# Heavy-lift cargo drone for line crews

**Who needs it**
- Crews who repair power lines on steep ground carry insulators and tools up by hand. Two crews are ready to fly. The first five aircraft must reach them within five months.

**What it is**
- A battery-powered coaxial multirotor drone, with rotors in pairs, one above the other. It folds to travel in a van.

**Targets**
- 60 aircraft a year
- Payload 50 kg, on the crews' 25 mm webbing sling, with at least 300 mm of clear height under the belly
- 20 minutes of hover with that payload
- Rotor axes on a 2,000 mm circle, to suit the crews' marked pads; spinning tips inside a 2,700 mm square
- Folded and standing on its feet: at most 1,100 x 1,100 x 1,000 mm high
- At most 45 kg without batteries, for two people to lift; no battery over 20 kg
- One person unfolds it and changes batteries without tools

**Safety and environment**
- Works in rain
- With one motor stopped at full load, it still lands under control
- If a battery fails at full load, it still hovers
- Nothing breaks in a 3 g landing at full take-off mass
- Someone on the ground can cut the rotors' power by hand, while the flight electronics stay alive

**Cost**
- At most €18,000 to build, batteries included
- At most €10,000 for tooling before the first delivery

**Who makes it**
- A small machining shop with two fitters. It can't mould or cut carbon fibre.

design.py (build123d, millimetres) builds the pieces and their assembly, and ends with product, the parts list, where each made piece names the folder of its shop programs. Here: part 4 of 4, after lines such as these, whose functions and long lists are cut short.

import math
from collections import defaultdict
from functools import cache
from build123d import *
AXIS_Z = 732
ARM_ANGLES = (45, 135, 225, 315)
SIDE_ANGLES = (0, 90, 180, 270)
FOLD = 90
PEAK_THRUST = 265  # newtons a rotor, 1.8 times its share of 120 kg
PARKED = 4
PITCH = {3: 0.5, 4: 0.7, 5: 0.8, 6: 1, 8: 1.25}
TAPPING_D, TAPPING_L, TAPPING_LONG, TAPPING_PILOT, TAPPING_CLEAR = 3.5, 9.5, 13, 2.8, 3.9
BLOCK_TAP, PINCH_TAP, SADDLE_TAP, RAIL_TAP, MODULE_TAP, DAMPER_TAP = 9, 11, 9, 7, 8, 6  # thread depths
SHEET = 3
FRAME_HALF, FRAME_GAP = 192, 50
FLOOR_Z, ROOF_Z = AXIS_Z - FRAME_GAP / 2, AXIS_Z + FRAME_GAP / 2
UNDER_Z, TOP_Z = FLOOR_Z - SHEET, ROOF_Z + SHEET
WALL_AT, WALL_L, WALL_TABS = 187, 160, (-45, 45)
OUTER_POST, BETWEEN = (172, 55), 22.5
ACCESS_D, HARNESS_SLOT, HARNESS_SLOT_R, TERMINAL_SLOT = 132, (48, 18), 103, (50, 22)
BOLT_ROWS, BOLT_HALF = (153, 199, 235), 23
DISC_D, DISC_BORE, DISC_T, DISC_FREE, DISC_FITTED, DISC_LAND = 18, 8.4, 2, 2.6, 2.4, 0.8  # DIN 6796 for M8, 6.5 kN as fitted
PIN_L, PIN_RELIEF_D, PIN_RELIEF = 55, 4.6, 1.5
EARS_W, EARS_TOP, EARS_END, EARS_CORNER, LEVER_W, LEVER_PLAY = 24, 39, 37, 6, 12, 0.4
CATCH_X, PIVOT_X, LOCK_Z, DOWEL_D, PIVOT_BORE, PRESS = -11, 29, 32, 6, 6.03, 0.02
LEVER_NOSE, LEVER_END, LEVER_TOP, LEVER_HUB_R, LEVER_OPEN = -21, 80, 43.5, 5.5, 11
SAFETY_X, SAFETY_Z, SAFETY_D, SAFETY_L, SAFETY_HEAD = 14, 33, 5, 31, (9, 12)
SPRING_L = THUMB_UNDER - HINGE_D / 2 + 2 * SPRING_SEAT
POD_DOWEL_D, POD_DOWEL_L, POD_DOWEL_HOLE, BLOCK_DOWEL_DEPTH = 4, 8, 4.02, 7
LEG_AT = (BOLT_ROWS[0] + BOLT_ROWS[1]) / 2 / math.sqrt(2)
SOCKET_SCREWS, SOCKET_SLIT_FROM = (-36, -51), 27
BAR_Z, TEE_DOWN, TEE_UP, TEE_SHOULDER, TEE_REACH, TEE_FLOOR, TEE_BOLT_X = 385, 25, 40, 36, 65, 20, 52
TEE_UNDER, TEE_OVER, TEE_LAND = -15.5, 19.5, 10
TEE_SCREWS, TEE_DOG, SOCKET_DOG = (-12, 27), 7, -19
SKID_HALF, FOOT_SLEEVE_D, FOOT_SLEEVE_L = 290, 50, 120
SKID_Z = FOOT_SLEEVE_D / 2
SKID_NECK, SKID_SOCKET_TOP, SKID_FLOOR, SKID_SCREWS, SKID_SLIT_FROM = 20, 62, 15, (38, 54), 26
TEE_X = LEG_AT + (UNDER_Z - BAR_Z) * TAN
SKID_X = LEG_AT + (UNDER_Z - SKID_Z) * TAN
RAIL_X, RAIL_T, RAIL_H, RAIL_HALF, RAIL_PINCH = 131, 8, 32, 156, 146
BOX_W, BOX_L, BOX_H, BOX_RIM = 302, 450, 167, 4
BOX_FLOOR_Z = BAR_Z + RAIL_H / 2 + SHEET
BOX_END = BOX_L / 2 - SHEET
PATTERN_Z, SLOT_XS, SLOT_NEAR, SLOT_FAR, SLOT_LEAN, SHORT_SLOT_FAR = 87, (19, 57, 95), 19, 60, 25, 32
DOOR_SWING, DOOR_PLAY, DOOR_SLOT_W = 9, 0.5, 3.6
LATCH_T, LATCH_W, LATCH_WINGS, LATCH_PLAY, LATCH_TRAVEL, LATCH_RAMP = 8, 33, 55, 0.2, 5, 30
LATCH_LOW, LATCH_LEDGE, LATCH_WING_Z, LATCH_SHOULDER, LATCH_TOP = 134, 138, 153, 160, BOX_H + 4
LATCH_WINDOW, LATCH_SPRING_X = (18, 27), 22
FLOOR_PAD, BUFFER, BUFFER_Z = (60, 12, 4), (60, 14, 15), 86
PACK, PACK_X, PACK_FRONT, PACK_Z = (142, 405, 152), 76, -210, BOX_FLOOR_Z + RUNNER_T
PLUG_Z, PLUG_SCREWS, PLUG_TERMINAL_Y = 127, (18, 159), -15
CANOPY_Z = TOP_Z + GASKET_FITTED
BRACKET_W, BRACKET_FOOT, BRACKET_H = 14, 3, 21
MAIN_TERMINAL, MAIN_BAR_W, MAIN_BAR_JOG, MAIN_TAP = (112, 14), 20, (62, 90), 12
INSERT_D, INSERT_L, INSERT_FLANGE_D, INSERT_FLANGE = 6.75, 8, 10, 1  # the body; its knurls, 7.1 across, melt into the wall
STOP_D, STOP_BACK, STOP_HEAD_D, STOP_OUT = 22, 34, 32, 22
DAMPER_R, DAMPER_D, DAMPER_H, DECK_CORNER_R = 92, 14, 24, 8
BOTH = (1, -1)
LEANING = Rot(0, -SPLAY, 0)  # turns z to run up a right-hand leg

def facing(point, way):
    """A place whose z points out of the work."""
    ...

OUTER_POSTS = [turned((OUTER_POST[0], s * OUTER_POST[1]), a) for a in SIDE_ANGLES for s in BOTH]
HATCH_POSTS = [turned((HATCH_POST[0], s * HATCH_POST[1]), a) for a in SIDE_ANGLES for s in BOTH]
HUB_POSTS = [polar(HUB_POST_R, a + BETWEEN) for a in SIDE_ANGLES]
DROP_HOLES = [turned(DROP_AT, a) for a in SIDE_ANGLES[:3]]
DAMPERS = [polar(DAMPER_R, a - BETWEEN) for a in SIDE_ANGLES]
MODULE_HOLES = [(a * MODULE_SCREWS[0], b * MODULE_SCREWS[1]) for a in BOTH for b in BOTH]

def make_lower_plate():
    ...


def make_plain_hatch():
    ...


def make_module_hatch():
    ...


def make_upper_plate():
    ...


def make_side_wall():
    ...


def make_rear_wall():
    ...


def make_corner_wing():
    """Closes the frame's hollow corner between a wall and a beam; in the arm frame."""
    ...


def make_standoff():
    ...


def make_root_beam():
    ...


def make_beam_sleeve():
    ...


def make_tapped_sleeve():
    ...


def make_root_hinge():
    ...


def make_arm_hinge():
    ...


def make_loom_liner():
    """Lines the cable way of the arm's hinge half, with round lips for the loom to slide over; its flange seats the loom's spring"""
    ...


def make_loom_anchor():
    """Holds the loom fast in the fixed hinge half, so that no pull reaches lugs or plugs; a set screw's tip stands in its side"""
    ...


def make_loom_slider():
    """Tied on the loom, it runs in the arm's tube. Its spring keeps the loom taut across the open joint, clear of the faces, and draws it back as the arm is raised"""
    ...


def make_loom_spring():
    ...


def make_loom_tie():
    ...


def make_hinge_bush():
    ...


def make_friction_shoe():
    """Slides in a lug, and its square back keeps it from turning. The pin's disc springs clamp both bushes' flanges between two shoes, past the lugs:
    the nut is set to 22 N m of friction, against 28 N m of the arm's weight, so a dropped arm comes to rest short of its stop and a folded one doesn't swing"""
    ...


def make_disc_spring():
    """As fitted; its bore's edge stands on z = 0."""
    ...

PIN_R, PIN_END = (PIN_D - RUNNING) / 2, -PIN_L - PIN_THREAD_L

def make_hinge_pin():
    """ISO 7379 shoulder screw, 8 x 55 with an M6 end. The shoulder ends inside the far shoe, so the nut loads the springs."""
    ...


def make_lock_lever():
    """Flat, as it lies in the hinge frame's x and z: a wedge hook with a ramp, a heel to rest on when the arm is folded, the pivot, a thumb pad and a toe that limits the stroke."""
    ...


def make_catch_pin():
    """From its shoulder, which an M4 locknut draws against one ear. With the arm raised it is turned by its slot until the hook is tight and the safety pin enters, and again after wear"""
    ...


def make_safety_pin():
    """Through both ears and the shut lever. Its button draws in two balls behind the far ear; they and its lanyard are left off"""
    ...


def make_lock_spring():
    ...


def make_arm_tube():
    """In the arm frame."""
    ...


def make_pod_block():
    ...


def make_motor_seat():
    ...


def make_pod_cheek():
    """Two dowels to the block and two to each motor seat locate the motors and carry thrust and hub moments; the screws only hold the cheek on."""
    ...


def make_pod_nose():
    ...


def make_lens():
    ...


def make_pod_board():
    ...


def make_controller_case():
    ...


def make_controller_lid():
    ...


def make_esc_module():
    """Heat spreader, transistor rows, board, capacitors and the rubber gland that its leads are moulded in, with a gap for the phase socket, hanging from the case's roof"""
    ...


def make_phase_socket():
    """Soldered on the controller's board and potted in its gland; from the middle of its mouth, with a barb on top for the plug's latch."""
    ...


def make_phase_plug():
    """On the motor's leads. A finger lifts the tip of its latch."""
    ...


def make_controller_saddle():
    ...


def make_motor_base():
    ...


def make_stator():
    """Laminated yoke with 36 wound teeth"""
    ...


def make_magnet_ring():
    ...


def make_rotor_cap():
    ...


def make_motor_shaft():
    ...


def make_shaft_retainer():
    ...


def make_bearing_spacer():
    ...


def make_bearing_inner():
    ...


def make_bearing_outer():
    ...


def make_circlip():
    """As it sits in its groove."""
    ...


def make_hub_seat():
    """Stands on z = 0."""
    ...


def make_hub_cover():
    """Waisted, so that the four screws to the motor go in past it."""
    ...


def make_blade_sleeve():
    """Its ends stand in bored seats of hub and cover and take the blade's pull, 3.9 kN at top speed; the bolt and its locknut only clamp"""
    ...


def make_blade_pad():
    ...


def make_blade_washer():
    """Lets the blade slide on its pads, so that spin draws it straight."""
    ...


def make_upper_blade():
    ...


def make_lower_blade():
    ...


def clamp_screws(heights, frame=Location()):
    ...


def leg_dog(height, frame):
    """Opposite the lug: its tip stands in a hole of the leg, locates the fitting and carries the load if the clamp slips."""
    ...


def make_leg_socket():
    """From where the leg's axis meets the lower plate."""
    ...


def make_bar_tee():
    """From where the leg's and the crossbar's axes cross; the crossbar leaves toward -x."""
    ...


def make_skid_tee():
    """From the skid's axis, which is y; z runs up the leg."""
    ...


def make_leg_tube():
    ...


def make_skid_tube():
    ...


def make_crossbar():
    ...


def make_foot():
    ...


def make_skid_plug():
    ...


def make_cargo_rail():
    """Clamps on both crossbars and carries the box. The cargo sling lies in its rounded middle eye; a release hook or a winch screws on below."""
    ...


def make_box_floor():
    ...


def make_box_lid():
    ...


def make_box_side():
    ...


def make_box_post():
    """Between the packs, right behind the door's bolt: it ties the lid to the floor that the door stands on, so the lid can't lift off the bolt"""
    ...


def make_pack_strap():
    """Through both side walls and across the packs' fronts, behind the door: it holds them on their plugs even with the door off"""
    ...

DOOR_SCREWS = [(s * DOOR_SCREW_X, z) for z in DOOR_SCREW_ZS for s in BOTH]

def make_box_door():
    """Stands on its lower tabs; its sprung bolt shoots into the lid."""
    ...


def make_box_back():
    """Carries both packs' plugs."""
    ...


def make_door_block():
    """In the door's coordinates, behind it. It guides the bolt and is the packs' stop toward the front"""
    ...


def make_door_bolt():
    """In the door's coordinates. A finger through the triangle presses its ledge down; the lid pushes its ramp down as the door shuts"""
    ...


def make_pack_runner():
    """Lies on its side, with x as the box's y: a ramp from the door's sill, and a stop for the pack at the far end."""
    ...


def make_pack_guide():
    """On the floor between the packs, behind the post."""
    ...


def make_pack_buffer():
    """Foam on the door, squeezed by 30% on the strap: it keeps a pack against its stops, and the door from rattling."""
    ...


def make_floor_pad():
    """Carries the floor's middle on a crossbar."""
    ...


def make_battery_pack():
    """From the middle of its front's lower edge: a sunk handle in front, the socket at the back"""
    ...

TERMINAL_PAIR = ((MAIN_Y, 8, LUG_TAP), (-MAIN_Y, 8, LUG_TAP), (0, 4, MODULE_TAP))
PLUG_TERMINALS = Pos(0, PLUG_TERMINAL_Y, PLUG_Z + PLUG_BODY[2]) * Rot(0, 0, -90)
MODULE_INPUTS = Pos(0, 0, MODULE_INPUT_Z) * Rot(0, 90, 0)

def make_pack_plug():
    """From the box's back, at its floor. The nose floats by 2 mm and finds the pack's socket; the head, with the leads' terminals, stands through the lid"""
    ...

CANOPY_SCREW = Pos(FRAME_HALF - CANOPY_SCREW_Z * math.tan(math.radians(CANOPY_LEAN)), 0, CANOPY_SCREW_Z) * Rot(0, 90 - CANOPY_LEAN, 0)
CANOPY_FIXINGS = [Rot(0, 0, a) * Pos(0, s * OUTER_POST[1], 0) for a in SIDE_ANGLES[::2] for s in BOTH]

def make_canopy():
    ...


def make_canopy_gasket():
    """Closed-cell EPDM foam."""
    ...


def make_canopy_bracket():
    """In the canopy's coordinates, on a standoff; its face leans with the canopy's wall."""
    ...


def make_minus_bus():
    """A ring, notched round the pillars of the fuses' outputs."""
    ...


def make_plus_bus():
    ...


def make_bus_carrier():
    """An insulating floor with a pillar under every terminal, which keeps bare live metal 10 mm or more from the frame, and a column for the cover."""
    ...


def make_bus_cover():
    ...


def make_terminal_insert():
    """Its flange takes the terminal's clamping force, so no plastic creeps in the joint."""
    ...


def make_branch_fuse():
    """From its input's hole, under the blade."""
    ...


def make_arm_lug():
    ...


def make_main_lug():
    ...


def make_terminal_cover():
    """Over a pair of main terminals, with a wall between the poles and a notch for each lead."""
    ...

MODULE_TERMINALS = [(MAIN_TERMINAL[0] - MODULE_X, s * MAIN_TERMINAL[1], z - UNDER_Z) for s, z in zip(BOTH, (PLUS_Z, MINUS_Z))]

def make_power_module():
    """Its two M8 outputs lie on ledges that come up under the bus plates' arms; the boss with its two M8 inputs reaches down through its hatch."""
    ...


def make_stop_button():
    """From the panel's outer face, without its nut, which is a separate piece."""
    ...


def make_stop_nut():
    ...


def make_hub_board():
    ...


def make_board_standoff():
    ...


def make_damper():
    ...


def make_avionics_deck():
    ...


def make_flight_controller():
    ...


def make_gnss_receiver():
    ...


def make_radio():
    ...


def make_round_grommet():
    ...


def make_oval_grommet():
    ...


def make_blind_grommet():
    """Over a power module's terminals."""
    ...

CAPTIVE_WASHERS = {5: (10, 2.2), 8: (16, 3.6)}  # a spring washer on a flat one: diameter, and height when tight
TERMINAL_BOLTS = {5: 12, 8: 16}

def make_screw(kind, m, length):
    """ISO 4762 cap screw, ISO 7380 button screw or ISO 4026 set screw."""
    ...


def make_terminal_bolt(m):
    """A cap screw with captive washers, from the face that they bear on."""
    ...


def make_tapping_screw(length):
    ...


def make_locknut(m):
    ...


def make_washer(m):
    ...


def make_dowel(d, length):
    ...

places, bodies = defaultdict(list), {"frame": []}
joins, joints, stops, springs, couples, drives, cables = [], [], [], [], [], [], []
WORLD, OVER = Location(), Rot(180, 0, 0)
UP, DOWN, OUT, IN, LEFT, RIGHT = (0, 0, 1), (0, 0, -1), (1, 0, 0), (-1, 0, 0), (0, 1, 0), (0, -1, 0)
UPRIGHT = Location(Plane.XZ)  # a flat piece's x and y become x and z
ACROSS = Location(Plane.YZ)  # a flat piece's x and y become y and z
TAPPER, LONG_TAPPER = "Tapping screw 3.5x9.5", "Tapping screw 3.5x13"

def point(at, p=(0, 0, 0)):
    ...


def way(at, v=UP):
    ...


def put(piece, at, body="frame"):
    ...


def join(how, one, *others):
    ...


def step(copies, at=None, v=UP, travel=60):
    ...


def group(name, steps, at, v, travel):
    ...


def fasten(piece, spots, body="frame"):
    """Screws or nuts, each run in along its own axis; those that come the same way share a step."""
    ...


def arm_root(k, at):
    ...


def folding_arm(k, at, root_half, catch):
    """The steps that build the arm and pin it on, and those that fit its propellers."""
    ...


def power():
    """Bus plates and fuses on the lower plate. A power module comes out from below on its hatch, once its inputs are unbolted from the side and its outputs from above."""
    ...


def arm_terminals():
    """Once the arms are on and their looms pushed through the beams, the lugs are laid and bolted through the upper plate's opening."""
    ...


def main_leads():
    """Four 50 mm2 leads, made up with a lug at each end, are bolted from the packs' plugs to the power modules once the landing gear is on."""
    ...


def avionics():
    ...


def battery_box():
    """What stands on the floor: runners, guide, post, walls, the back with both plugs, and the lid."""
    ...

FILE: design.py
def landing_gear():
    """Built aside from the crossbars outward, with the empty box."""
    rack = Pos(0, 0, BAR_Z)
    bars = [put("Crossbar", rack * Pos(0, s * LEG_AT)) for s in BOTH]
    steps, sides = step(bars[0]), [Rot(0, 0, a) for a in SIDE_ANGLES[::2]]
    rails = [put("Cargo rail", rack * side * Pos(RAIL_X, 0) * ACROSS) for side in sides]
    for side, rail in zip(sides, rails):
        steps += step(rail, side, OUT, 110)
        join("clamp", rail, *bars)
    steps += step(bars[1], WORLD, OUT, 2 * TEE_X)
    steps += battery_box()
    for side, own_bars in zip(sides, (bars, bars[::-1])):
        skid_axis = side * Pos(SKID_X, 0, SKID_Z)
        skid = put("Skid tube", skid_axis * facing((0, -SKID_HALF, 0), LEFT))
        skid_steps, skid_screws = step(skid), []
        for s, bar in zip(BOTH, own_bars):
            top, knee, heel = side * Pos(LEG_AT, s * LEG_AT, UNDER_Z), side * Pos(TEE_X, s * LEG_AT, BAR_Z), skid_axis * Pos(0, s * LEG_AT) * LEANING
            tee, leg, socket, skid_tee = put("Bar tee", knee), put("Leg tube", heel * Pos(0, 0, SKID_FLOOR)), put("Leg socket", top), put("Skid tee", heel)
            steps += step(tee, side, OUT, 55) + fasten("Button screw M4x45", [knee * Pos(-TEE_BOLT_X, 0, TEE_UNDER) * OVER]) + fasten("Locknut M4", [knee * Pos(-TEE_BOLT_X, 0, TEE_OVER)])
            steps += step(leg, heel, DOWN, 400) + fasten("Button screw M4x6", [leg_dog(TEE_DOG, knee * LEANING)]) + fasten("Cap screw M4x16", clamp_screws(TEE_SCREWS, knee * LEANING))
            steps += step(socket, heel, UP, 55) + fasten("Button screw M4x6", [leg_dog(SOCKET_DOG, top * LEANING)]) + fasten("Cap screw M4x16", clamp_screws(SOCKET_SCREWS, top * LEANING))
            end = skid_axis * facing((0, s * SKID_HALF, 0), (0, s, 0))
            foot, plug = put("Foot", end * Pos(0, 0, -FOOT_SLEEVE_L)), put("Skid plug", end)
            skid_steps += step(skid_tee, end, UP, SKID_HALF) + step(foot, end, UP, FOOT_SLEEVE_L + 5) + step(plug, end, UP, 20)
            skid_screws += clamp_screws(SKID_SCREWS, heel)
            join("glue", tee, bar)
            join("clamp", leg, tee, socket, skid_tee)
            join("glue", skid, skid_tee, foot, plug)
        steps += group(f"skid {skid[-1]}", skid_steps, heel, DOWN, 55) + fasten("Cap screw M4x16", skid_screws)
    return group("landing gear", steps, WORLD, DOWN, 40)


def batteries():
    """A pack is changed without tools: press the bolt down, tilt the door and lift it off, open the strap, and pull the pack off its plug by the handle."""
    steps = []
    for s, runners in zip(BOTH, ((3, 4), (1, 2))):
        pack = put("Battery pack", Pos(s * PACK_X, PACK_FRONT, PACK_Z))
        join("rests", pack, *(f"Pack runner-{k}" for k in runners))  # with 1 mm to wall and guide, and 0.6 to the upper runners
        steps += step(pack, WORLD, RIGHT, BOX_L)
    strap = put("Pack strap", Pos(0, 0, BOX_FLOOR_Z + PATTERN_Z))
    join("tie", strap, "Box side-1", "Box side-2")
    steps.append({"put": [strap], "in_place": "threaded"})
    at = Pos(0, -BOX_END, BOX_FLOOR_Z) * UPRIGHT
    block, bolt = put("Door block", at), put("Door bolt", at, "door bolt")
    seats = [[(s * LATCH_SPRING_X, z, -(LATCH_T + LATCH_PLAY) / 2) for z in (LATCH_WING_Z - SPRING_L, LATCH_WING_Z)] for s in BOTH]
    coils = [put("Lock spring", at * facing(low, LEFT)) for low, _ in seats]
    steps += [{"group": "door latch", "steps": step(block) + step(bolt, at, UP, 15) + step(coils, at, UP, 15)}, {"put": ["@door latch"], "path": [[0, 0, -LATCH_TRAVEL], [0, -40, 0]]}]
    door, buffers = put("Box door", at), [put("Pack buffer", at * Pos(s * PACK_X, BUFFER_Z, -BUFFER[2])) for s in BOTH]
    join("glue", door, *buffers)
    swing = {"at": point(at, (0, 0, SHEET)), "axis": way(at, OUT), "angle": DOOR_SWING}
    steps += [{"group": "door", "steps": step(door) + step(buffers, at, DOWN, 20)}, {"put": ["@door"], "turn": swing, "from": way(at * Rot(DOOR_SWING, 0, 0), LEFT), "travel": 8}]
    joints.append({"name": "door bolt", "type": "slide", "on": "frame", "moves": "door bolt", "at": point(at, (0, LATCH_LEDGE, -LATCH_T / 2)), "axis": list(DOWN), "range": [0, LATCH_TRAVEL]})
    stops.extend({"joint": "door bolt", "at": travel, "between": [bolt, block]} for travel in (0, LATCH_TRAVEL))
    springs.extend({"copy": coil, "from": ["frame", point(at, low)], "to": ["door bolt", point(at, high)]} for coil, (low, high) in zip(coils, seats))
    return steps + fasten("Cap screw M4x12", [at * Pos(*p, SHEET) for p in DOOR_SCREWS])


def lay_out():
    floor, under, top = Pos(0, 0, FLOOR_Z), Pos(0, 0, UNDER_Z), Pos(0, 0, TOP_Z)
    arms = [Rot(0, 0, angle) * Pos(0, 0, AXIS_Z) for angle in ARM_ANGLES]
    order = step(put("Lower plate", under))
    order += step([put("Standoff", floor * Pos(*p)) for p in OUTER_POSTS + HATCH_POSTS], WORLD)
    order += power()
    roots = [arm_root(k, at) for k, at in enumerate(arms, 1)]
    order += [s for steps, *_ in roots for s in steps]

    wall = lambda angle: Rot(0, 0, angle) * Pos(0, SHEET / 2 - WALL_AT, FLOOR_Z) * UPRIGHT
    order += step([put("Side wall", wall(angle)) for angle in (0, 90, 270)], WORLD)
    panel = wall(180) * Pos(0, FRAME_GAP / 2)
    rear = step(put("Rear wall", wall(180))) + step(put("Stop button", panel * Pos(0, 0, SHEET)), panel, UP, 40) + step(put("Stop button nut", panel * OVER), panel, DOWN, 40)
    order += group("rear wall", rear, WORLD, UP, 60)
    order += step([put("Corner wing", at * turn) for at in arms for turn in (WORLD, OVER)], WORLD)
    plate, posts = put("Upper plate", Pos(0, 0, ROOF_Z)), [put("Board standoff", Pos(*p, ROOF_Z)) for p in HUB_POSTS]
    join("press", plate, *posts)
    roof = step(plate) + step(posts, WORLD, DOWN, 15) + step([put("Damper", top * Pos(*p)) for p in DAMPERS], WORLD) + fasten("Button screw M4x8", [Pos(*p, ROOF_Z) * OVER for p in DAMPERS])
    grommets = [put("Round grommet", Pos(*p, ROOF_Z)) for p in DROP_HOLES] + [put("Oval grommet", Rot(0, 0, a) * Pos(HARNESS_SLOT_R, 0, ROOF_Z)) for a in ARM_ANGLES]
    grommets += [put("Blind grommet", Pos(s * MAIN_TERMINAL[0], 0, ROOF_Z) * Rot(0, 0, 90)) for s in BOTH]
    order += group("roof", roof + step(grommets, WORLD, UP, 10), WORLD, UP, 30)
    canopy = Pos(0, 0, CANOPY_Z)
    order += step([put("Canopy bracket", canopy * at) for at in CANOPY_FIXINGS], WORLD)
    order += fasten("Button screw M4x14", [top * at * Pos(OUTER_POST[0], 0, BRACKET_FOOT) for at in CANOPY_FIXINGS])
    order += fasten("Button screw M4x10", [top * Pos(*p) for p in OUTER_POSTS if abs(p[1]) > abs(p[0])] + [top * Pos(*p) for p in HATCH_POSTS])

    bolts = lambda rows, z: [at * Pos(x, s * BOLT_HALF, z - AXIS_Z) for at in arms for x in rows for s in BOTH]
    order += fasten("Button screw M5x12", bolts(BOLT_ROWS[2:], TOP_Z) + [at * OVER for at in bolts(BOLT_ROWS[2:], UNDER_Z)])
    order += landing_gear() + fasten("Cap screw M5x65", bolts(BOLT_ROWS[:2], TOP_Z)) + main_leads()
    built = [folding_arm(k, at, half, catch) for k, (at, (_, half, catch)) in enumerate(zip(arms, roots), 1)]
    order += [s for steps, _ in built for s in steps] + arm_terminals() + avionics() + [s for _, steps in built for s in steps] + batteries()

    gasket = put("Canopy gasket", top)
    join("glue", gasket, "Upper plate-1")
    order += step(gasket, WORLD, UP, 90) + step(put("Canopy", canopy), WORLD, UP, 100)
    return order + fasten(TAPPER, [canopy * at * CANOPY_SCREW for at in CANOPY_FIXINGS])


if __name__ == "__main__":
    order = lay_out()
    assembly = Compound(children=[
        *[at * make_lower_plate() for at in places["Lower plate"]],  # Lower plate
        *[at * make_upper_plate() for at in places["Upper plate"]],  # Upper plate
        *[at * make_module_hatch() for at in places["Module hatch"]],  # Module hatch
        *[at * make_plain_hatch() for at in places["Plain hatch"]],  # Plain hatch
        *[at * make_side_wall() for at in places["Side wall"]],  # Side wall
        *[at * make_rear_wall() for at in places["Rear wall"]],  # Rear wall
        *[at * make_corner_wing() for at in places["Corner wing"]],  # Corner wing
        *[at * make_standoff() for at in places["Standoff"]],  # Standoff
        *[at * make_root_beam() for at in places["Root beam"]],  # Root beam
        *[at * make_beam_sleeve() for at in places["Beam sleeve"]],  # Beam sleeve
        *[at * make_tapped_sleeve() for at in places["Tapped sleeve"]],  # Tapped sleeve
        *[at * make_root_hinge() for at in places["Root hinge"]],  # Root hinge
        *[at * make_arm_hinge() for at in places["Arm hinge"]],  # Arm hinge
        *[at * make_hinge_bush() for at in places["Hinge bush"]],  # Hinge bush
        *[at * make_loom_liner() for at in places["Loom liner"]],  # Loom liner
        *[at * make_loom_anchor() for at in places["Loom anchor"]],  # Loom anchor
        *[at * make_loom_slider() for at in places["Loom slider"]],  # Loom slider
        *[at * make_loom_spring() for at in places["Loom spring"]],  # Loom spring
        *[at * make_loom_tie() for at in places["Loom tie"]],  # Loom tie
        *[at * make_friction_shoe() for at in places["Friction shoe"]],  # Friction shoe
        *[at * make_disc_spring() for at in places["Disc spring"]],  # Disc spring
        *[at * make_hinge_pin() for at in places["Hinge pin"]],  # Hinge pin
        *[at * make_lock_lever() for at in places["Lock lever"]],  # Lock lever
        *[at * make_catch_pin() for at in places["Catch pin"]],  # Catch pin
        *[at * make_lock_spring() for at in places["Lock spring"]],  # Lock spring
        *[at * make_safety_pin() for at in places["Safety pin"]],  # Safety pin
        *[at * make_pod_block() for at in places["Pod block"]],  # Pod block
        *[at * make_motor_seat() for at in places["Motor seat"]],  # Motor seat
        *[at * make_pod_cheek() for at in places["Pod cheek"]],  # Pod cheek
        *[at * make_pod_nose() for at in places["Pod nose"]],  # Pod nose
        *[at * make_lens() for at in places["Lens"]],  # Lens
        *[at * make_pod_board() for at in places["Pod board"]],  # Pod board
        *[at * make_controller_case() for at in places["Controller case"]],  # Controller case
        *[at * make_controller_lid() for at in places["Controller lid"]],  # Controller lid
        *[at * make_controller_saddle() for at in places["Controller saddle"]],  # Controller saddle
        *[at * make_motor_base() for at in places["Motor base"]],  # Motor base
        *[at * make_rotor_cap() for at in places["Rotor cap"]],  # Rotor cap
        *[at * make_motor_shaft() for at in places["Motor shaft"]],  # Motor shaft
        *[at * make_shaft_retainer() for at in places["Shaft retainer"]],  # Shaft retainer
        *[at * make_bearing_spacer() for at in places["Bearing spacer"]],  # Bearing spacer
        *[at * make_hub_seat() for at in places["Hub seat"]],  # Hub seat
        *[at * make_hub_cover() for at in places["Hub cover"]],  # Hub cover
        *[at * make_blade_sleeve() for at in places["Blade sleeve"]],  # Blade sleeve
        *[at * make_blade_pad() for at in places["Blade pad"]],  # Blade pad
        *[at * make_blade_washer() for at in places["Blade washer"]],  # Blade washer
        *[at * make_upper_blade() for at in places["Upper blade"]],  # Upper blade
        *[at * make_lower_blade() for at in places["Lower blade"]],  # Lower blade
        *[at * make_leg_socket() for at in places["Leg socket"]],  # Leg socket
        *[at * make_bar_tee() for at in places["Bar tee"]],  # Bar tee
        *[at * make_skid_tee() for at in places["Skid tee"]],  # Skid tee
        *[at * make_foot() for at in places["Foot"]],  # Foot
        *[at * make_skid_plug() for at in places["Skid plug"]],  # Skid plug
        *[at * make_cargo_rail() for at in places["Cargo rail"]],  # Cargo rail
        *[at * make_box_floor() for at in places["Box floor"]],  # Box floor
        *[at * make_box_lid() for at in places["Box lid"]],  # Box lid
        *[at * make_box_side() for at in places["Box side"]],  # Box side
        *[at * make_box_door() for at in places["Box door"]],  # Box door
        *[at * make_box_back() for at in places["Box back"]],  # Box back
        *[at * make_box_post() for at in places["Box post"]],  # Box post
        *[at * make_door_block() for at in places["Door block"]],  # Door block
        *[at * make_door_bolt() for at in places["Door bolt"]],  # Door bolt
        *[at * make_pack_runner() for at in places["Pack runner"]],  # Pack runner
        *[at * make_pack_guide() for at in places["Pack guide"]],  # Pack guide
        *[at * make_pack_buffer() for at in places["Pack buffer"]],  # Pack buffer
        *[at * make_pack_strap() for at in places["Pack strap"]],  # Pack strap
        *[at * make_floor_pad() for at in places["Floor pad"]],  # Floor pad
        *[at * make_canopy() for at in places["Canopy"]],  # Canopy
        *[at * make_canopy_gasket() for at in places["Canopy gasket"]],  # Canopy gasket
        *[at * make_canopy_bracket() for at in places["Canopy bracket"]],  # Canopy bracket
        *[at * make_minus_bus() for at in places["Minus bus"]],  # Minus bus
        *[at * make_plus_bus() for at in places["Plus bus"]],  # Plus bus
        *[at * make_bus_carrier() for at in places["Bus carrier"]],  # Bus carrier
        *[at * make_bus_cover() for at in places["Bus cover"]],  # Bus cover
        *[at * make_terminal_cover() for at in places["Terminal cover"]],  # Terminal cover
        *[at * make_hub_board() for at in places["Hub board"]],  # Hub board
        *[at * make_avionics_deck() for at in places["Avionics deck"]],  # Avionics deck
        *[at * make_arm_tube() for at in places["Arm tube"]],  # Arm tube
        *[at * make_leg_tube() for at in places["Leg tube"]],  # Leg tube
        *[at * make_skid_tube() for at in places["Skid tube"]],  # Skid tube
        *[at * make_crossbar() for at in places["Crossbar"]],  # Crossbar
        *[at * make_stator() for at in places["Stator"]],  # Stator
        *[at * make_magnet_ring() for at in places["Magnet ring"]],  # Magnet ring
        *[at * make_bearing_inner() for at in places["Bearing inner ring"]],  # Bearing inner ring
        *[at * make_bearing_outer() for at in places["Bearing outer ring"]],  # Bearing outer ring
        *[at * make_circlip() for at in places["Circlip"]],  # Circlip
        *[at * make_esc_module() for at in places["Speed controller"]],  # Speed controller
        *[at * make_phase_socket() for at in places["Phase socket"]],  # Phase socket
        *[at * make_phase_plug() for at in places["Phase plug"]],  # Phase plug
        *[at * make_battery_pack() for at in places["Battery pack"]],  # Battery pack
        *[at * make_pack_plug() for at in places["Pack plug"]],  # Pack plug
        *[at * make_power_module() for at in places["Power module"]],  # Power module
        *[at * make_arm_lug() for at in places["Arm lug"]],  # Arm lug
        *[at * make_main_lug() for at in places["Main lug"]],  # Main lug
        *[at * make_branch_fuse() for at in places["Branch fuse"]],  # Branch fuse
        *[at * make_terminal_insert() for at in places["Terminal insert"]],  # Terminal insert
        *[at * make_terminal_bolt(5) for at in places["Terminal bolt M5x12"]],  # Terminal bolt M5x12
        *[at * make_terminal_bolt(8) for at in places["Terminal bolt M8x16"]],  # Terminal bolt M8x16
        *[at * make_board_standoff() for at in places["Board standoff"]],  # Board standoff
        *[at * make_stop_button() for at in places["Stop button"]],  # Stop button
        *[at * make_stop_nut() for at in places["Stop button nut"]],  # Stop button nut
        *[at * make_damper() for at in places["Damper"]],  # Damper
        *[at * make_flight_controller() for at in places["Flight controller"]],  # Flight controller
        *[at * make_gnss_receiver() for at in places["GNSS receiver"]],  # GNSS receiver
        *[at * make_radio() for at in places["Radio"]],  # Radio
        *[at * make_dowel(DOWEL_D, EARS_W) for at in places["Dowel"]],  # Dowel
        *[at * make_dowel(POD_DOWEL_D, POD_DOWEL_L) for at in places["Pod dowel"]],  # Pod dowel
        *[at * make_round_grommet() for at in places["Round grommet"]],  # Round grommet
        *[at * make_oval_grommet() for at in places["Oval grommet"]],  # Oval grommet
        *[at * make_blind_grommet() for at in places["Blind grommet"]],  # Blind grommet
        *[at * make_washer(4) for at in places["Washer M4"]],  # Washer M4
        *[at * make_washer(6) for at in places["Washer M6"]],  # Washer M6
        *[at * make_tapping_screw(TAPPING_L) for at in places[TAPPER]],  # Tapping screw 3.5x9.5
        *[at * make_tapping_screw(TAPPING_LONG) for at in places[LONG_TAPPER]],  # Tapping screw 3.5x13
        *[at * make_locknut(4) for at in places["Locknut M4"]],  # Locknut M4
        *[at * make_locknut(6) for at in places["Locknut M6"]],  # Locknut M6
        *[at * make_screw("Button", 4, 10) for at in places["Button screw M4x10"]],  # Button screw M4x10
        *[at * make_screw("Button", 4, 14) for at in places["Button screw M4x14"]],  # Button screw M4x14
        *[at * make_screw("Button", 4, 30) for at in places["Button screw M4x30"]],  # Button screw M4x30
        *[at * make_screw("Button", 4, 6) for at in places["Button screw M4x6"]],  # Button screw M4x6
        *[at * make_screw("Button", 4, 8) for at in places["Button screw M4x8"]],  # Button screw M4x8
        *[at * make_screw("Button", 5, 12) for at in places["Button screw M5x12"]],  # Button screw M5x12
        *[at * make_screw("Button", 5, 6) for at in places["Button screw M5x6"]],  # Button screw M5x6
        *[at * make_screw("Button", 6, 12) for at in places["Button screw M6x12"]],  # Button screw M6x12
        *[at * make_screw("Button", 6, 35) for at in places["Button screw M6x35"]],  # Button screw M6x35
        *[at * make_screw("Cap", 4, 10) for at in places["Cap screw M4x10"]],  # Cap screw M4x10
        *[at * make_screw("Cap", 4, 12) for at in places["Cap screw M4x12"]],  # Cap screw M4x12
        *[at * make_screw("Cap", 4, 16) for at in places["Cap screw M4x16"]],  # Cap screw M4x16
        *[at * make_screw("Cap", 4, 25) for at in places["Cap screw M4x25"]],  # Cap screw M4x25
        *[at * make_screw("Cap", 4, 35) for at in places["Cap screw M4x35"]],  # Cap screw M4x35
        *[at * make_screw("Button", 4, 45) for at in places["Button screw M4x45"]],  # Button screw M4x45
        *[at * make_screw("Cap", 5, 14) for at in places["Cap screw M5x14"]],  # Cap screw M5x14
        *[at * make_screw("Cap", 5, 65) for at in places["Cap screw M5x65"]],  # Cap screw M5x65
        *[at * make_screw("Set", 5, 10) for at in places["Set screw M5x10"]],  # Set screw M5x10
    ])

    made = lambda folder, material, finish: {"folder": folder, "material": material, "finish": finish}
    bought = lambda name, finish, grams, **more: {"bought": name, "finish": finish, "grams": grams, **more}
    hole = lambda at, depth, d=4, pitch=0.7: {"male": False, "d": d, "pitch": pitch, "from": list(at), "to": [at[0], at[1], at[2] + depth]}
    terminal_threads = lambda at: [{"male": False, "d": m, "pitch": PITCH[m], "from": point(at, (0, y, 0)), "to": point(at, (0, y, -depth))} for y, m, depth in TERMINAL_PAIR]
    LAMINATE, ALLOY, HARD_ALLOY, STAINLESS, ACETAL = "phenolic laminate", "aluminium 6061-T6", "aluminium 7075-T6", "stainless steel 304", "acetal (POM)"
    CARBON, ANODISED, DARK, BLACK, GREY = "#3e3e3e plastic", "#343434 anodised aluminium", "#3a3a3a plastic", "#161616 anodised aluminium", "#4a4c4b anodised aluminium"
    carbon_tube = lambda size, finish, grams: bought(f"carbon fibre tube, roll wrapped, {size}", finish, grams, material="carbon fibre")
    carbon_blade = lambda hand: bought(f"carbon-epoxy folding propeller blade 41 x 13 with steel bush, {hand}, in weight-matched pairs", "#555555 plastic", 130, material="carbon fibre")
    terminal_bolt = lambda m, grams: bought(f"cap screw M{m}x{TERMINAL_BOLTS[m]} class 8.8 with captive spring and flat washers, DIN 6900", "zinc steel", grams, material="bolt steel 23MnB4",
                                            threads=[{"male": True, "d": m, "pitch": PITCH[m], "from": [0, 0, 0], "to": [0, 0, CAPTIVE_WASHERS[m][1] - TERMINAL_BOLTS[m]]}])
    BEARING, STOP = "BEARING 6002", "emergency stop switch 22 mm, latching, two normally closed gold contacts, 24 V 3 A, IP65"
    MOTOR = "frameless outer-rotor brushless motor 100 x 24, 36 slots 42 poles, 70 rpm/V, 80 V 110 A"
    rotors = [j["joint"] for j in drives]
    blades = {j["name"]: 87 if j["name"].endswith("a") else -87 for j in joints if j["name"].startswith("blade")}
    each = lambda name, value: {f"{name} {k}": value for k in range(1, 5)}

    product = {
        "name": "Coaxial eight-rotor cargo drone, 2,000 mm wheelbase",
        "yearly": 60,
        "pieces": {
            "Lower plate": made("lower_plate", ALLOY, "#3e3e3e anodised aluminium"),
            "Upper plate": made("upper_plate", ALLOY, "#3e3e3e anodised aluminium"),
            "Module hatch": made("module_hatch", LAMINATE, CARBON),
            "Plain hatch": made("plain_hatch", LAMINATE, CARBON),
            "Side wall": made("side_wall", LAMINATE, CARBON),
            "Rear wall": made("rear_wall", LAMINATE, CARBON),
            "Corner wing": made("corner_wing", "PA12", DARK),
            "Standoff": made("standoff", ALLOY, ANODISED),
            "Root beam": made("root_beam", "aluminium A356", "#3e3e3e paint"),
            "Beam sleeve": made("beam_sleeve", ALLOY, "aluminium"),
            "Tapped sleeve": made("tapped_sleeve", HARD_ALLOY, "aluminium"),
            "Root hinge": made("root_hinge", HARD_ALLOY, ANODISED),
            "Arm hinge": made("arm_hinge", HARD_ALLOY, ANODISED),
            "Hinge bush": made("hinge_bush", "phosphor bronze", "bronze"),
            "Loom liner": made("loom_liner", "PA12", DARK),
            "Loom anchor": made("loom_anchor", "PA12", DARK),
            "Loom slider": made("loom_slider", "PA12", DARK),
            "Loom spring": made("loom_spring", STAINLESS, "stainless steel"),
            "Friction shoe": made("friction_shoe", STAINLESS, "stainless steel"),
            "Catch pin": made("catch_pin", "alloy steel 42CrMo4", "zinc steel"),  # from bar sold quenched and tempered, about 30 HRC
            "Lock lever": made("lock_lever", HARD_ALLOY, BLACK),
            "Lock spring": made("lock_spring", STAINLESS, "stainless steel"),
            "Pod block": made("pod_block", ALLOY, ANODISED),
            "Motor seat": made("motor_seat", ALLOY, ANODISED),
            "Pod cheek": made("pod_cheek", ALLOY, "#3e3e3e anodised aluminium"),
            "Pod nose": made("pod_nose", "PA12", DARK),
            "Lens": made("lens", "acrylic", "#d0302a plastic"),
            "Pod board": made("pod_board", "FR4", "green plastic"),
            "Controller case": made("controller_case", ALLOY, ANODISED),
            "Controller lid": made("controller_lid", "aluminium 5052-H32", ANODISED),
            "Controller saddle": made("controller_saddle", ALLOY, BLACK),
            "Motor base": made("motor_base", ALLOY, ANODISED),
            "Rotor cap": made("rotor_cap", HARD_ALLOY, BLACK),
            "Motor shaft": made("motor_shaft", STAINLESS, "stainless steel"),
            "Shaft retainer": made("shaft_retainer", HARD_ALLOY, ANODISED),
            "Bearing spacer": made("bearing_spacer", ALLOY, "aluminium"),
            "Hub seat": made("hub_seat", HARD_ALLOY, ANODISED),
            "Hub cover": made("hub_cover", HARD_ALLOY, ANODISED),
            "Blade sleeve": made("blade_sleeve", STAINLESS, "stainless steel"),

            "Blade pad": made("blade_pad", "rubber EPDM", "black rubber"),
            "Leg socket": made("leg_socket", ALLOY, ANODISED),
            "Bar tee": made("bar_tee", ALLOY, ANODISED),
            "Skid tee": made("skid_tee", ALLOY, ANODISED),
            "Foot": made("foot", "foam", "#2a2a2a rubber"),
            "Skid plug": made("skid_plug", ALLOY, GREY),
            "Cargo rail": made("cargo_rail", HARD_ALLOY, GREY),
            "Box floor": made("box_floor", LAMINATE, CARBON),
            "Box lid": made("box_lid", LAMINATE, CARBON),
            "Box side": made("box_side", LAMINATE, CARBON),
            "Box door": made("box_door", LAMINATE, CARBON),
            "Box back": made("box_back", LAMINATE, CARBON),
            "Box post": made("box_post", ALLOY, "#e8e8e8 anodised aluminium"),
            "Door block": made("door_block", ALLOY, ANODISED),
            "Door bolt": made("door_bolt", ALLOY, "#d8d8d8 anodised aluminium"),
            "Pack runner": made("pack_runner", ACETAL, "black plastic"),
            "Pack guide": made("pack_guide", ACETAL, "black plastic"),
            "Pack buffer": made("pack_buffer", "foam", "black rubber"),
            "Floor pad": made("floor_pad", "rubber EPDM", "black rubber"),
            "Canopy": made("canopy", "ASA", "#f2f2f0 plastic"),
            "Canopy gasket": made("canopy_gasket", "foam", "black rubber"),
            "Canopy bracket": made("canopy_bracket", "PA12", DARK),
            "Minus bus": made("minus_bus", "copper", "tin"),
            "Plus bus": made("plus_bus", "copper", "tin"),
            "Bus carrier": made("bus_carrier", "PA12", DARK),
            "Bus cover": made("bus_cover", "PC", "clear"),
            "Terminal cover": made("terminal_cover", "PA12", DARK),
            "Hub board": made("hub_board", "FR4", "green plastic"),
            "Avionics deck": made("avionics_deck", LAMINATE, CARBON),
            "Arm tube": carbon_tube("45 x 40 x 520, drilled for two screw tips", "#565857 plastic", 270),
            "Leg tube": carbon_tube("25 x 22 x 697, drilled for two screw tips", "#323232 plastic", 120),
            "Skid tube": carbon_tube("25 x 22 x 580", "#323232 plastic", 100),
            "Crossbar": carbon_tube("25 x 22 x 441, cross drilled", "#323232 plastic", 76),
            "Upper blade": carbon_blade("anticlockwise"),
            "Lower blade": carbon_blade("clockwise"),
            "Stator": bought(MOTOR, "copper", 650, material="electrical steel M270-35A"),
            "Magnet ring": bought(MOTOR, "#e4e4e4 paint", 330, material="steel C45"),
            "Bearing inner ring": {"bought": BEARING},  # 6002-2RS C3
            "Bearing outer ring": {"bought": BEARING},
            "Circlip": bought("internal circlip DIN 472 32 x 1.2", "stainless steel", 2.2, material="stainless spring steel 301", flexible=True),
            "Speed controller": bought("field-oriented speed controller board 80 V 120 A, CAN and PWM, with its leads moulded into a gland", "green plastic", 130),
            "Phase socket": bought("keyed three-pole socket with 6 mm bullets, 100 V 60 A, 120 A for 60 s, sealed, for board mounting", "black plastic", 20, material="PA6"),
            "Phase plug": bought("keyed three-pole latching plug for 6 mm bullets, 100 V 60 A, 120 A for 60 s, sealed", "black plastic", 20, material="PA6"),
            "Battery pack": bought("lithium battery pack 18S 66.6 V 65 Ah, 600 A peak, with protection board and thermistor, in an IP65 case with handle", "#f4f4f4 plastic", 16000),  # the slotted box lets rain in
            "Pack plug": bought("floating blind-mate battery plug, keyed, two poles with M8 terminals, 100 V 400 A, 600 A for 30 s, IP67", "black plastic", 160,
                                threads=terminal_threads(PLUG_TERMINALS) + [{**hole((0, 0, 0), 0), "from": [s * PLUG_SCREWS[0], 0, PLUG_SCREWS[1]], "to": [s * PLUG_SCREWS[0], -MODULE_TAP, PLUG_SCREWS[1]]} for s in BOTH]),
            "Power module": bought("power module 100 V 400 A, 600 A for 30 s, insulated case: 400 A fuse, precharge, solid-state switch, current sensor, 12 V 5 A output", "#303030 paint", 380,
                                   threads=terminal_threads(MODULE_INPUTS) + [hole((x, y, 0), MODULE_TAP) for x, y in MODULE_HOLES] + [hole(p, -MAIN_TAP, 8, PITCH[8]) for p in MODULE_TERMINALS]),
            "Arm lug": bought("tubular cable lug 10 mm2, M5", "tin", 5, material="copper"),
            "Main lug": bought("narrow-palm tubular cable lug 50 mm2, M8, its barrel sealed in heat-shrink", "tin", 26, material="copper"),
            "Branch fuse": bought("bolt-down fuse, MIDI size, 100 V DC 100 A", "tin", 6),
            "Terminal insert": bought("flanged brass heat-set insert M5 x 8, knurled", "brass", 1.6, material="brass C360", threads=[hole((0, 0, 0), -INSERT_L, 5, PITCH[5])]),
            "Terminal bolt M5x12": terminal_bolt(5, 4),
            "Terminal bolt M8x16": terminal_bolt(8, 16),
            "Board standoff": {"bought": "STANDOFF M4x10"},
            "Stop button": bought(STOP, "red plastic", 40, threads=[{"male": True, "d": STOP_D, "pitch": 1, "from": [0, 0, 0], "to": [0, 0, -STOP_BACK]}]),
            "Stop button nut": bought("panel nut M22x1", "black plastic", 3, threads=[hole((0, 0, 0), 4, STOP_D, 1)]),
            "Damper": bought("silicone gel vibration mount 14 x 24, 0.4 N/mm, 2 x M4 female", "black rubber", 5,  # the deck rides at 15 Hz, under the rotors' 33 to 60
                             threads=[hole((0, 0, 0), DAMPER_TAP), hole((0, 0, DAMPER_H), -DAMPER_TAP)]),
            "Flight controller": bought("flight controller with three inertial units and barometer, on its carrier, two supply inputs, two CAN buses, 5 V 3 W", "orange plastic", 75),
            "GNSS receiver": bought("RTK GNSS receiver with helical antenna and compass, CAN, 5 V 1 W", "black plastic", 55),
            "Radio": bought("control and telemetry radio, 15 km, two aerials, two open-collector outputs, 12 V 6 W", "#303030 paint", 90),
            "Hinge pin": bought("shoulder screw ISO 7379 8 x 55, class 12.9, black zinc flake", "blackened steel", 29, material="alloy steel 42CrMo4",
                                threads=[{"male": True, "d": 6, "pitch": PITCH[6], "from": [0, 0, -PIN_L - PIN_RELIEF], "to": [0, 0, PIN_END]}]),
            "Disc spring": bought(f"conical spring washer DIN 6796 M8, {DISC_FREE} high when free, black zinc flake", "blackened steel", 3, material="spring steel"),
            "Loom tie": bought("cable tie 4.8 x 150, PA66", "black plastic", 0.6, material="PA6", flexible=True),
            "Pack strap": bought("polyester webbing strap 20 x 1,600 with cam buckle, 1 kN", "black fabric", 50, material="fabric"),
            "Safety pin": bought("ball-lock pin 5 x 25 with button head and lanyard", "#2a2a2a anodised aluminium", 8, material=STAINLESS),
            "Blade washer": bought("PTFE thrust washer 10.2 x 28 x 0.5", "#202020 plastic", 0.6, material="PTFE"),
            "Round grommet": bought("push-in rubber grommet for a 24 mm hole in 3 mm plate", "black rubber", 1.5, material="rubber EPDM"),
            "Oval grommet": bought("push-in rubber grommet for a 48 x 18 slot in 3 mm plate", "black rubber", 2.5, material="rubber EPDM"),
            "Blind grommet": bought("push-in blind grommet for a 50 x 22 slot in 3 mm plate", "black rubber", 3.5, material="rubber EPDM"),
            "Dowel": {"bought": "ISO2338 6x24", "finish": "stainless steel"},
            "Pod dowel": {"bought": "ISO2338 4x8", "finish": "blackened steel"},
            "Washer M4": {"bought": "ISO7089 M4", "finish": "blackened steel"},
            "Washer M6": {"bought": "ISO7089 M6", "finish": "blackened steel"},
            TAPPER: {"bought": "TAPPING 3.5x9.5", "finish": "blackened steel"},
            LONG_TAPPER: {"bought": "TAPPING 3.5x13", "finish": "blackened steel"},
            "Locknut M4": {"bought": "ISO10511 M4", "finish": "blackened steel"},
            "Locknut M6": {"bought": "ISO7040 M6", "finish": "blackened steel"},
            # Dark screws, nuts and washers are black zinc-nickel plated against rain
            **{name: {"bought": {"Cap": "ISO4762", "Button": "ISO7380", "Set": "ISO4026"}[name.split()[0]] + " " + name.split()[2], "finish": "stainless steel" if name in ("Cap screw M4x10", "Cap screw M4x12") else "blackened steel"}
               for name in places if " screw M" in name},
        },
        "bodies": bodies,
        "joins": joins,  # screws in tapped metal, but for the terminals, are set with thread locker; only the motors' permanent one is listed
        "joints": joints,
        "stops": stops,
        "couples": couples,
        "springs": springs,
        "drives": drives,
        "tools": [{"on": "Cargo rail-1", "at": [0, 0, BAR_Z], "payload_kg": 50}],  # midway between the eyes from which the sling hangs
        "balances": True,
        # Rails
        #   66.6 V (75.6 V full), 290 A in loaded hover, 750 A for seconds (860 A on sagged packs): two packs in parallel, each through its 400 A plug, two 50 mm2
        #     leads on M8 lugs under covers, and its power module (fuse, precharge, solid-state switch, current sensor) to the bus plates. Either side alone carries loaded hover.
        #   12 V, 2 x 5 A: one output on each power module, ahead of its switch, so the avionics stay alive when the drives are cut.
        #   5 V, 2 x 3 A: two converters on the hub board, each behind its own fuse on its own module, to the flight controller's two supply inputs.
        #   12 V for lights and radio: both outputs, fused and joined by diodes, then a fuse at the hub board for each arm and for the radio.
        # Loads and inputs
        #   Each of the 8 motors (56 A a phase in hover, 110 A peak): three 10 AWG leads through a keyed, latched plug from its own sensorless 120 A controller, which takes
        #     an 8 AWG pair (36 A in hover, 108 A peak) from its own 100 A fuse through beam, hinge and tube. There are no brakes, encoders or fans.
        #   Each controller's command: CAN, and a PWM line of its own if the bus fails, in a four-core lead from the pod board.
        #   Pod board and its lights (12 V, 0.1 A): the arm's six-core harness from the hub board.
        #   Flight controller: two leads from the hub board. Radio (12 V, serial): one lead.
        #   GNSS receivers (5 V, one on each converter, fused; second CAN bus): one lead each. Their two antennas give the heading; the compasses back it up.
        #   Stop: each power module has its own enable loop, through its own contact of the stop button and a transistor that the radio can open. The button makes the
        #     aircraft safe on the ground, the radio cuts running rotors from afar, and one broken loop drops only one module.
        #   Each power module's 12 V, enable loop and CAN: a five-core lead to the hub board.
        # The signal leads' latching JST XA plugs, and the looms' braided sleeves, aren't drawn
        "cables": cables,
        "order": order,
        "show": [
            {"move": {name: 5 * 360 - PARKED for name in rotors}, "seconds": 3, "steady": True},
            {"move": blades, "seconds": 0.8},
            {"move": each("safety", SAFETY_L), "seconds": 0.3},
            {"move": each("lock", LEVER_OPEN), "seconds": 0.3},
            {"move": each("fold", FOLD), "seconds": 1.1},
            {"move": each("fold", 0), "seconds": 1.1},
            {"move": each("lock", 0), "seconds": 0.2},
            {"move": each("safety", 0), "seconds": 0.2},
            {"move": dict.fromkeys(blades, 0), "seconds": 0.5},
        ],
        "carries": [{"on": ["Cargo rail-1", "Cargo rail-2"], "newtons": 500}],
        "spec": {"grams": 62000, "volts": 66.6, "loads": [{"on": f"Hub seat-{k}", "newtons": PEAK_THRUST, "way": [0, 0, 1]} for k in (1, 2)]},
    }
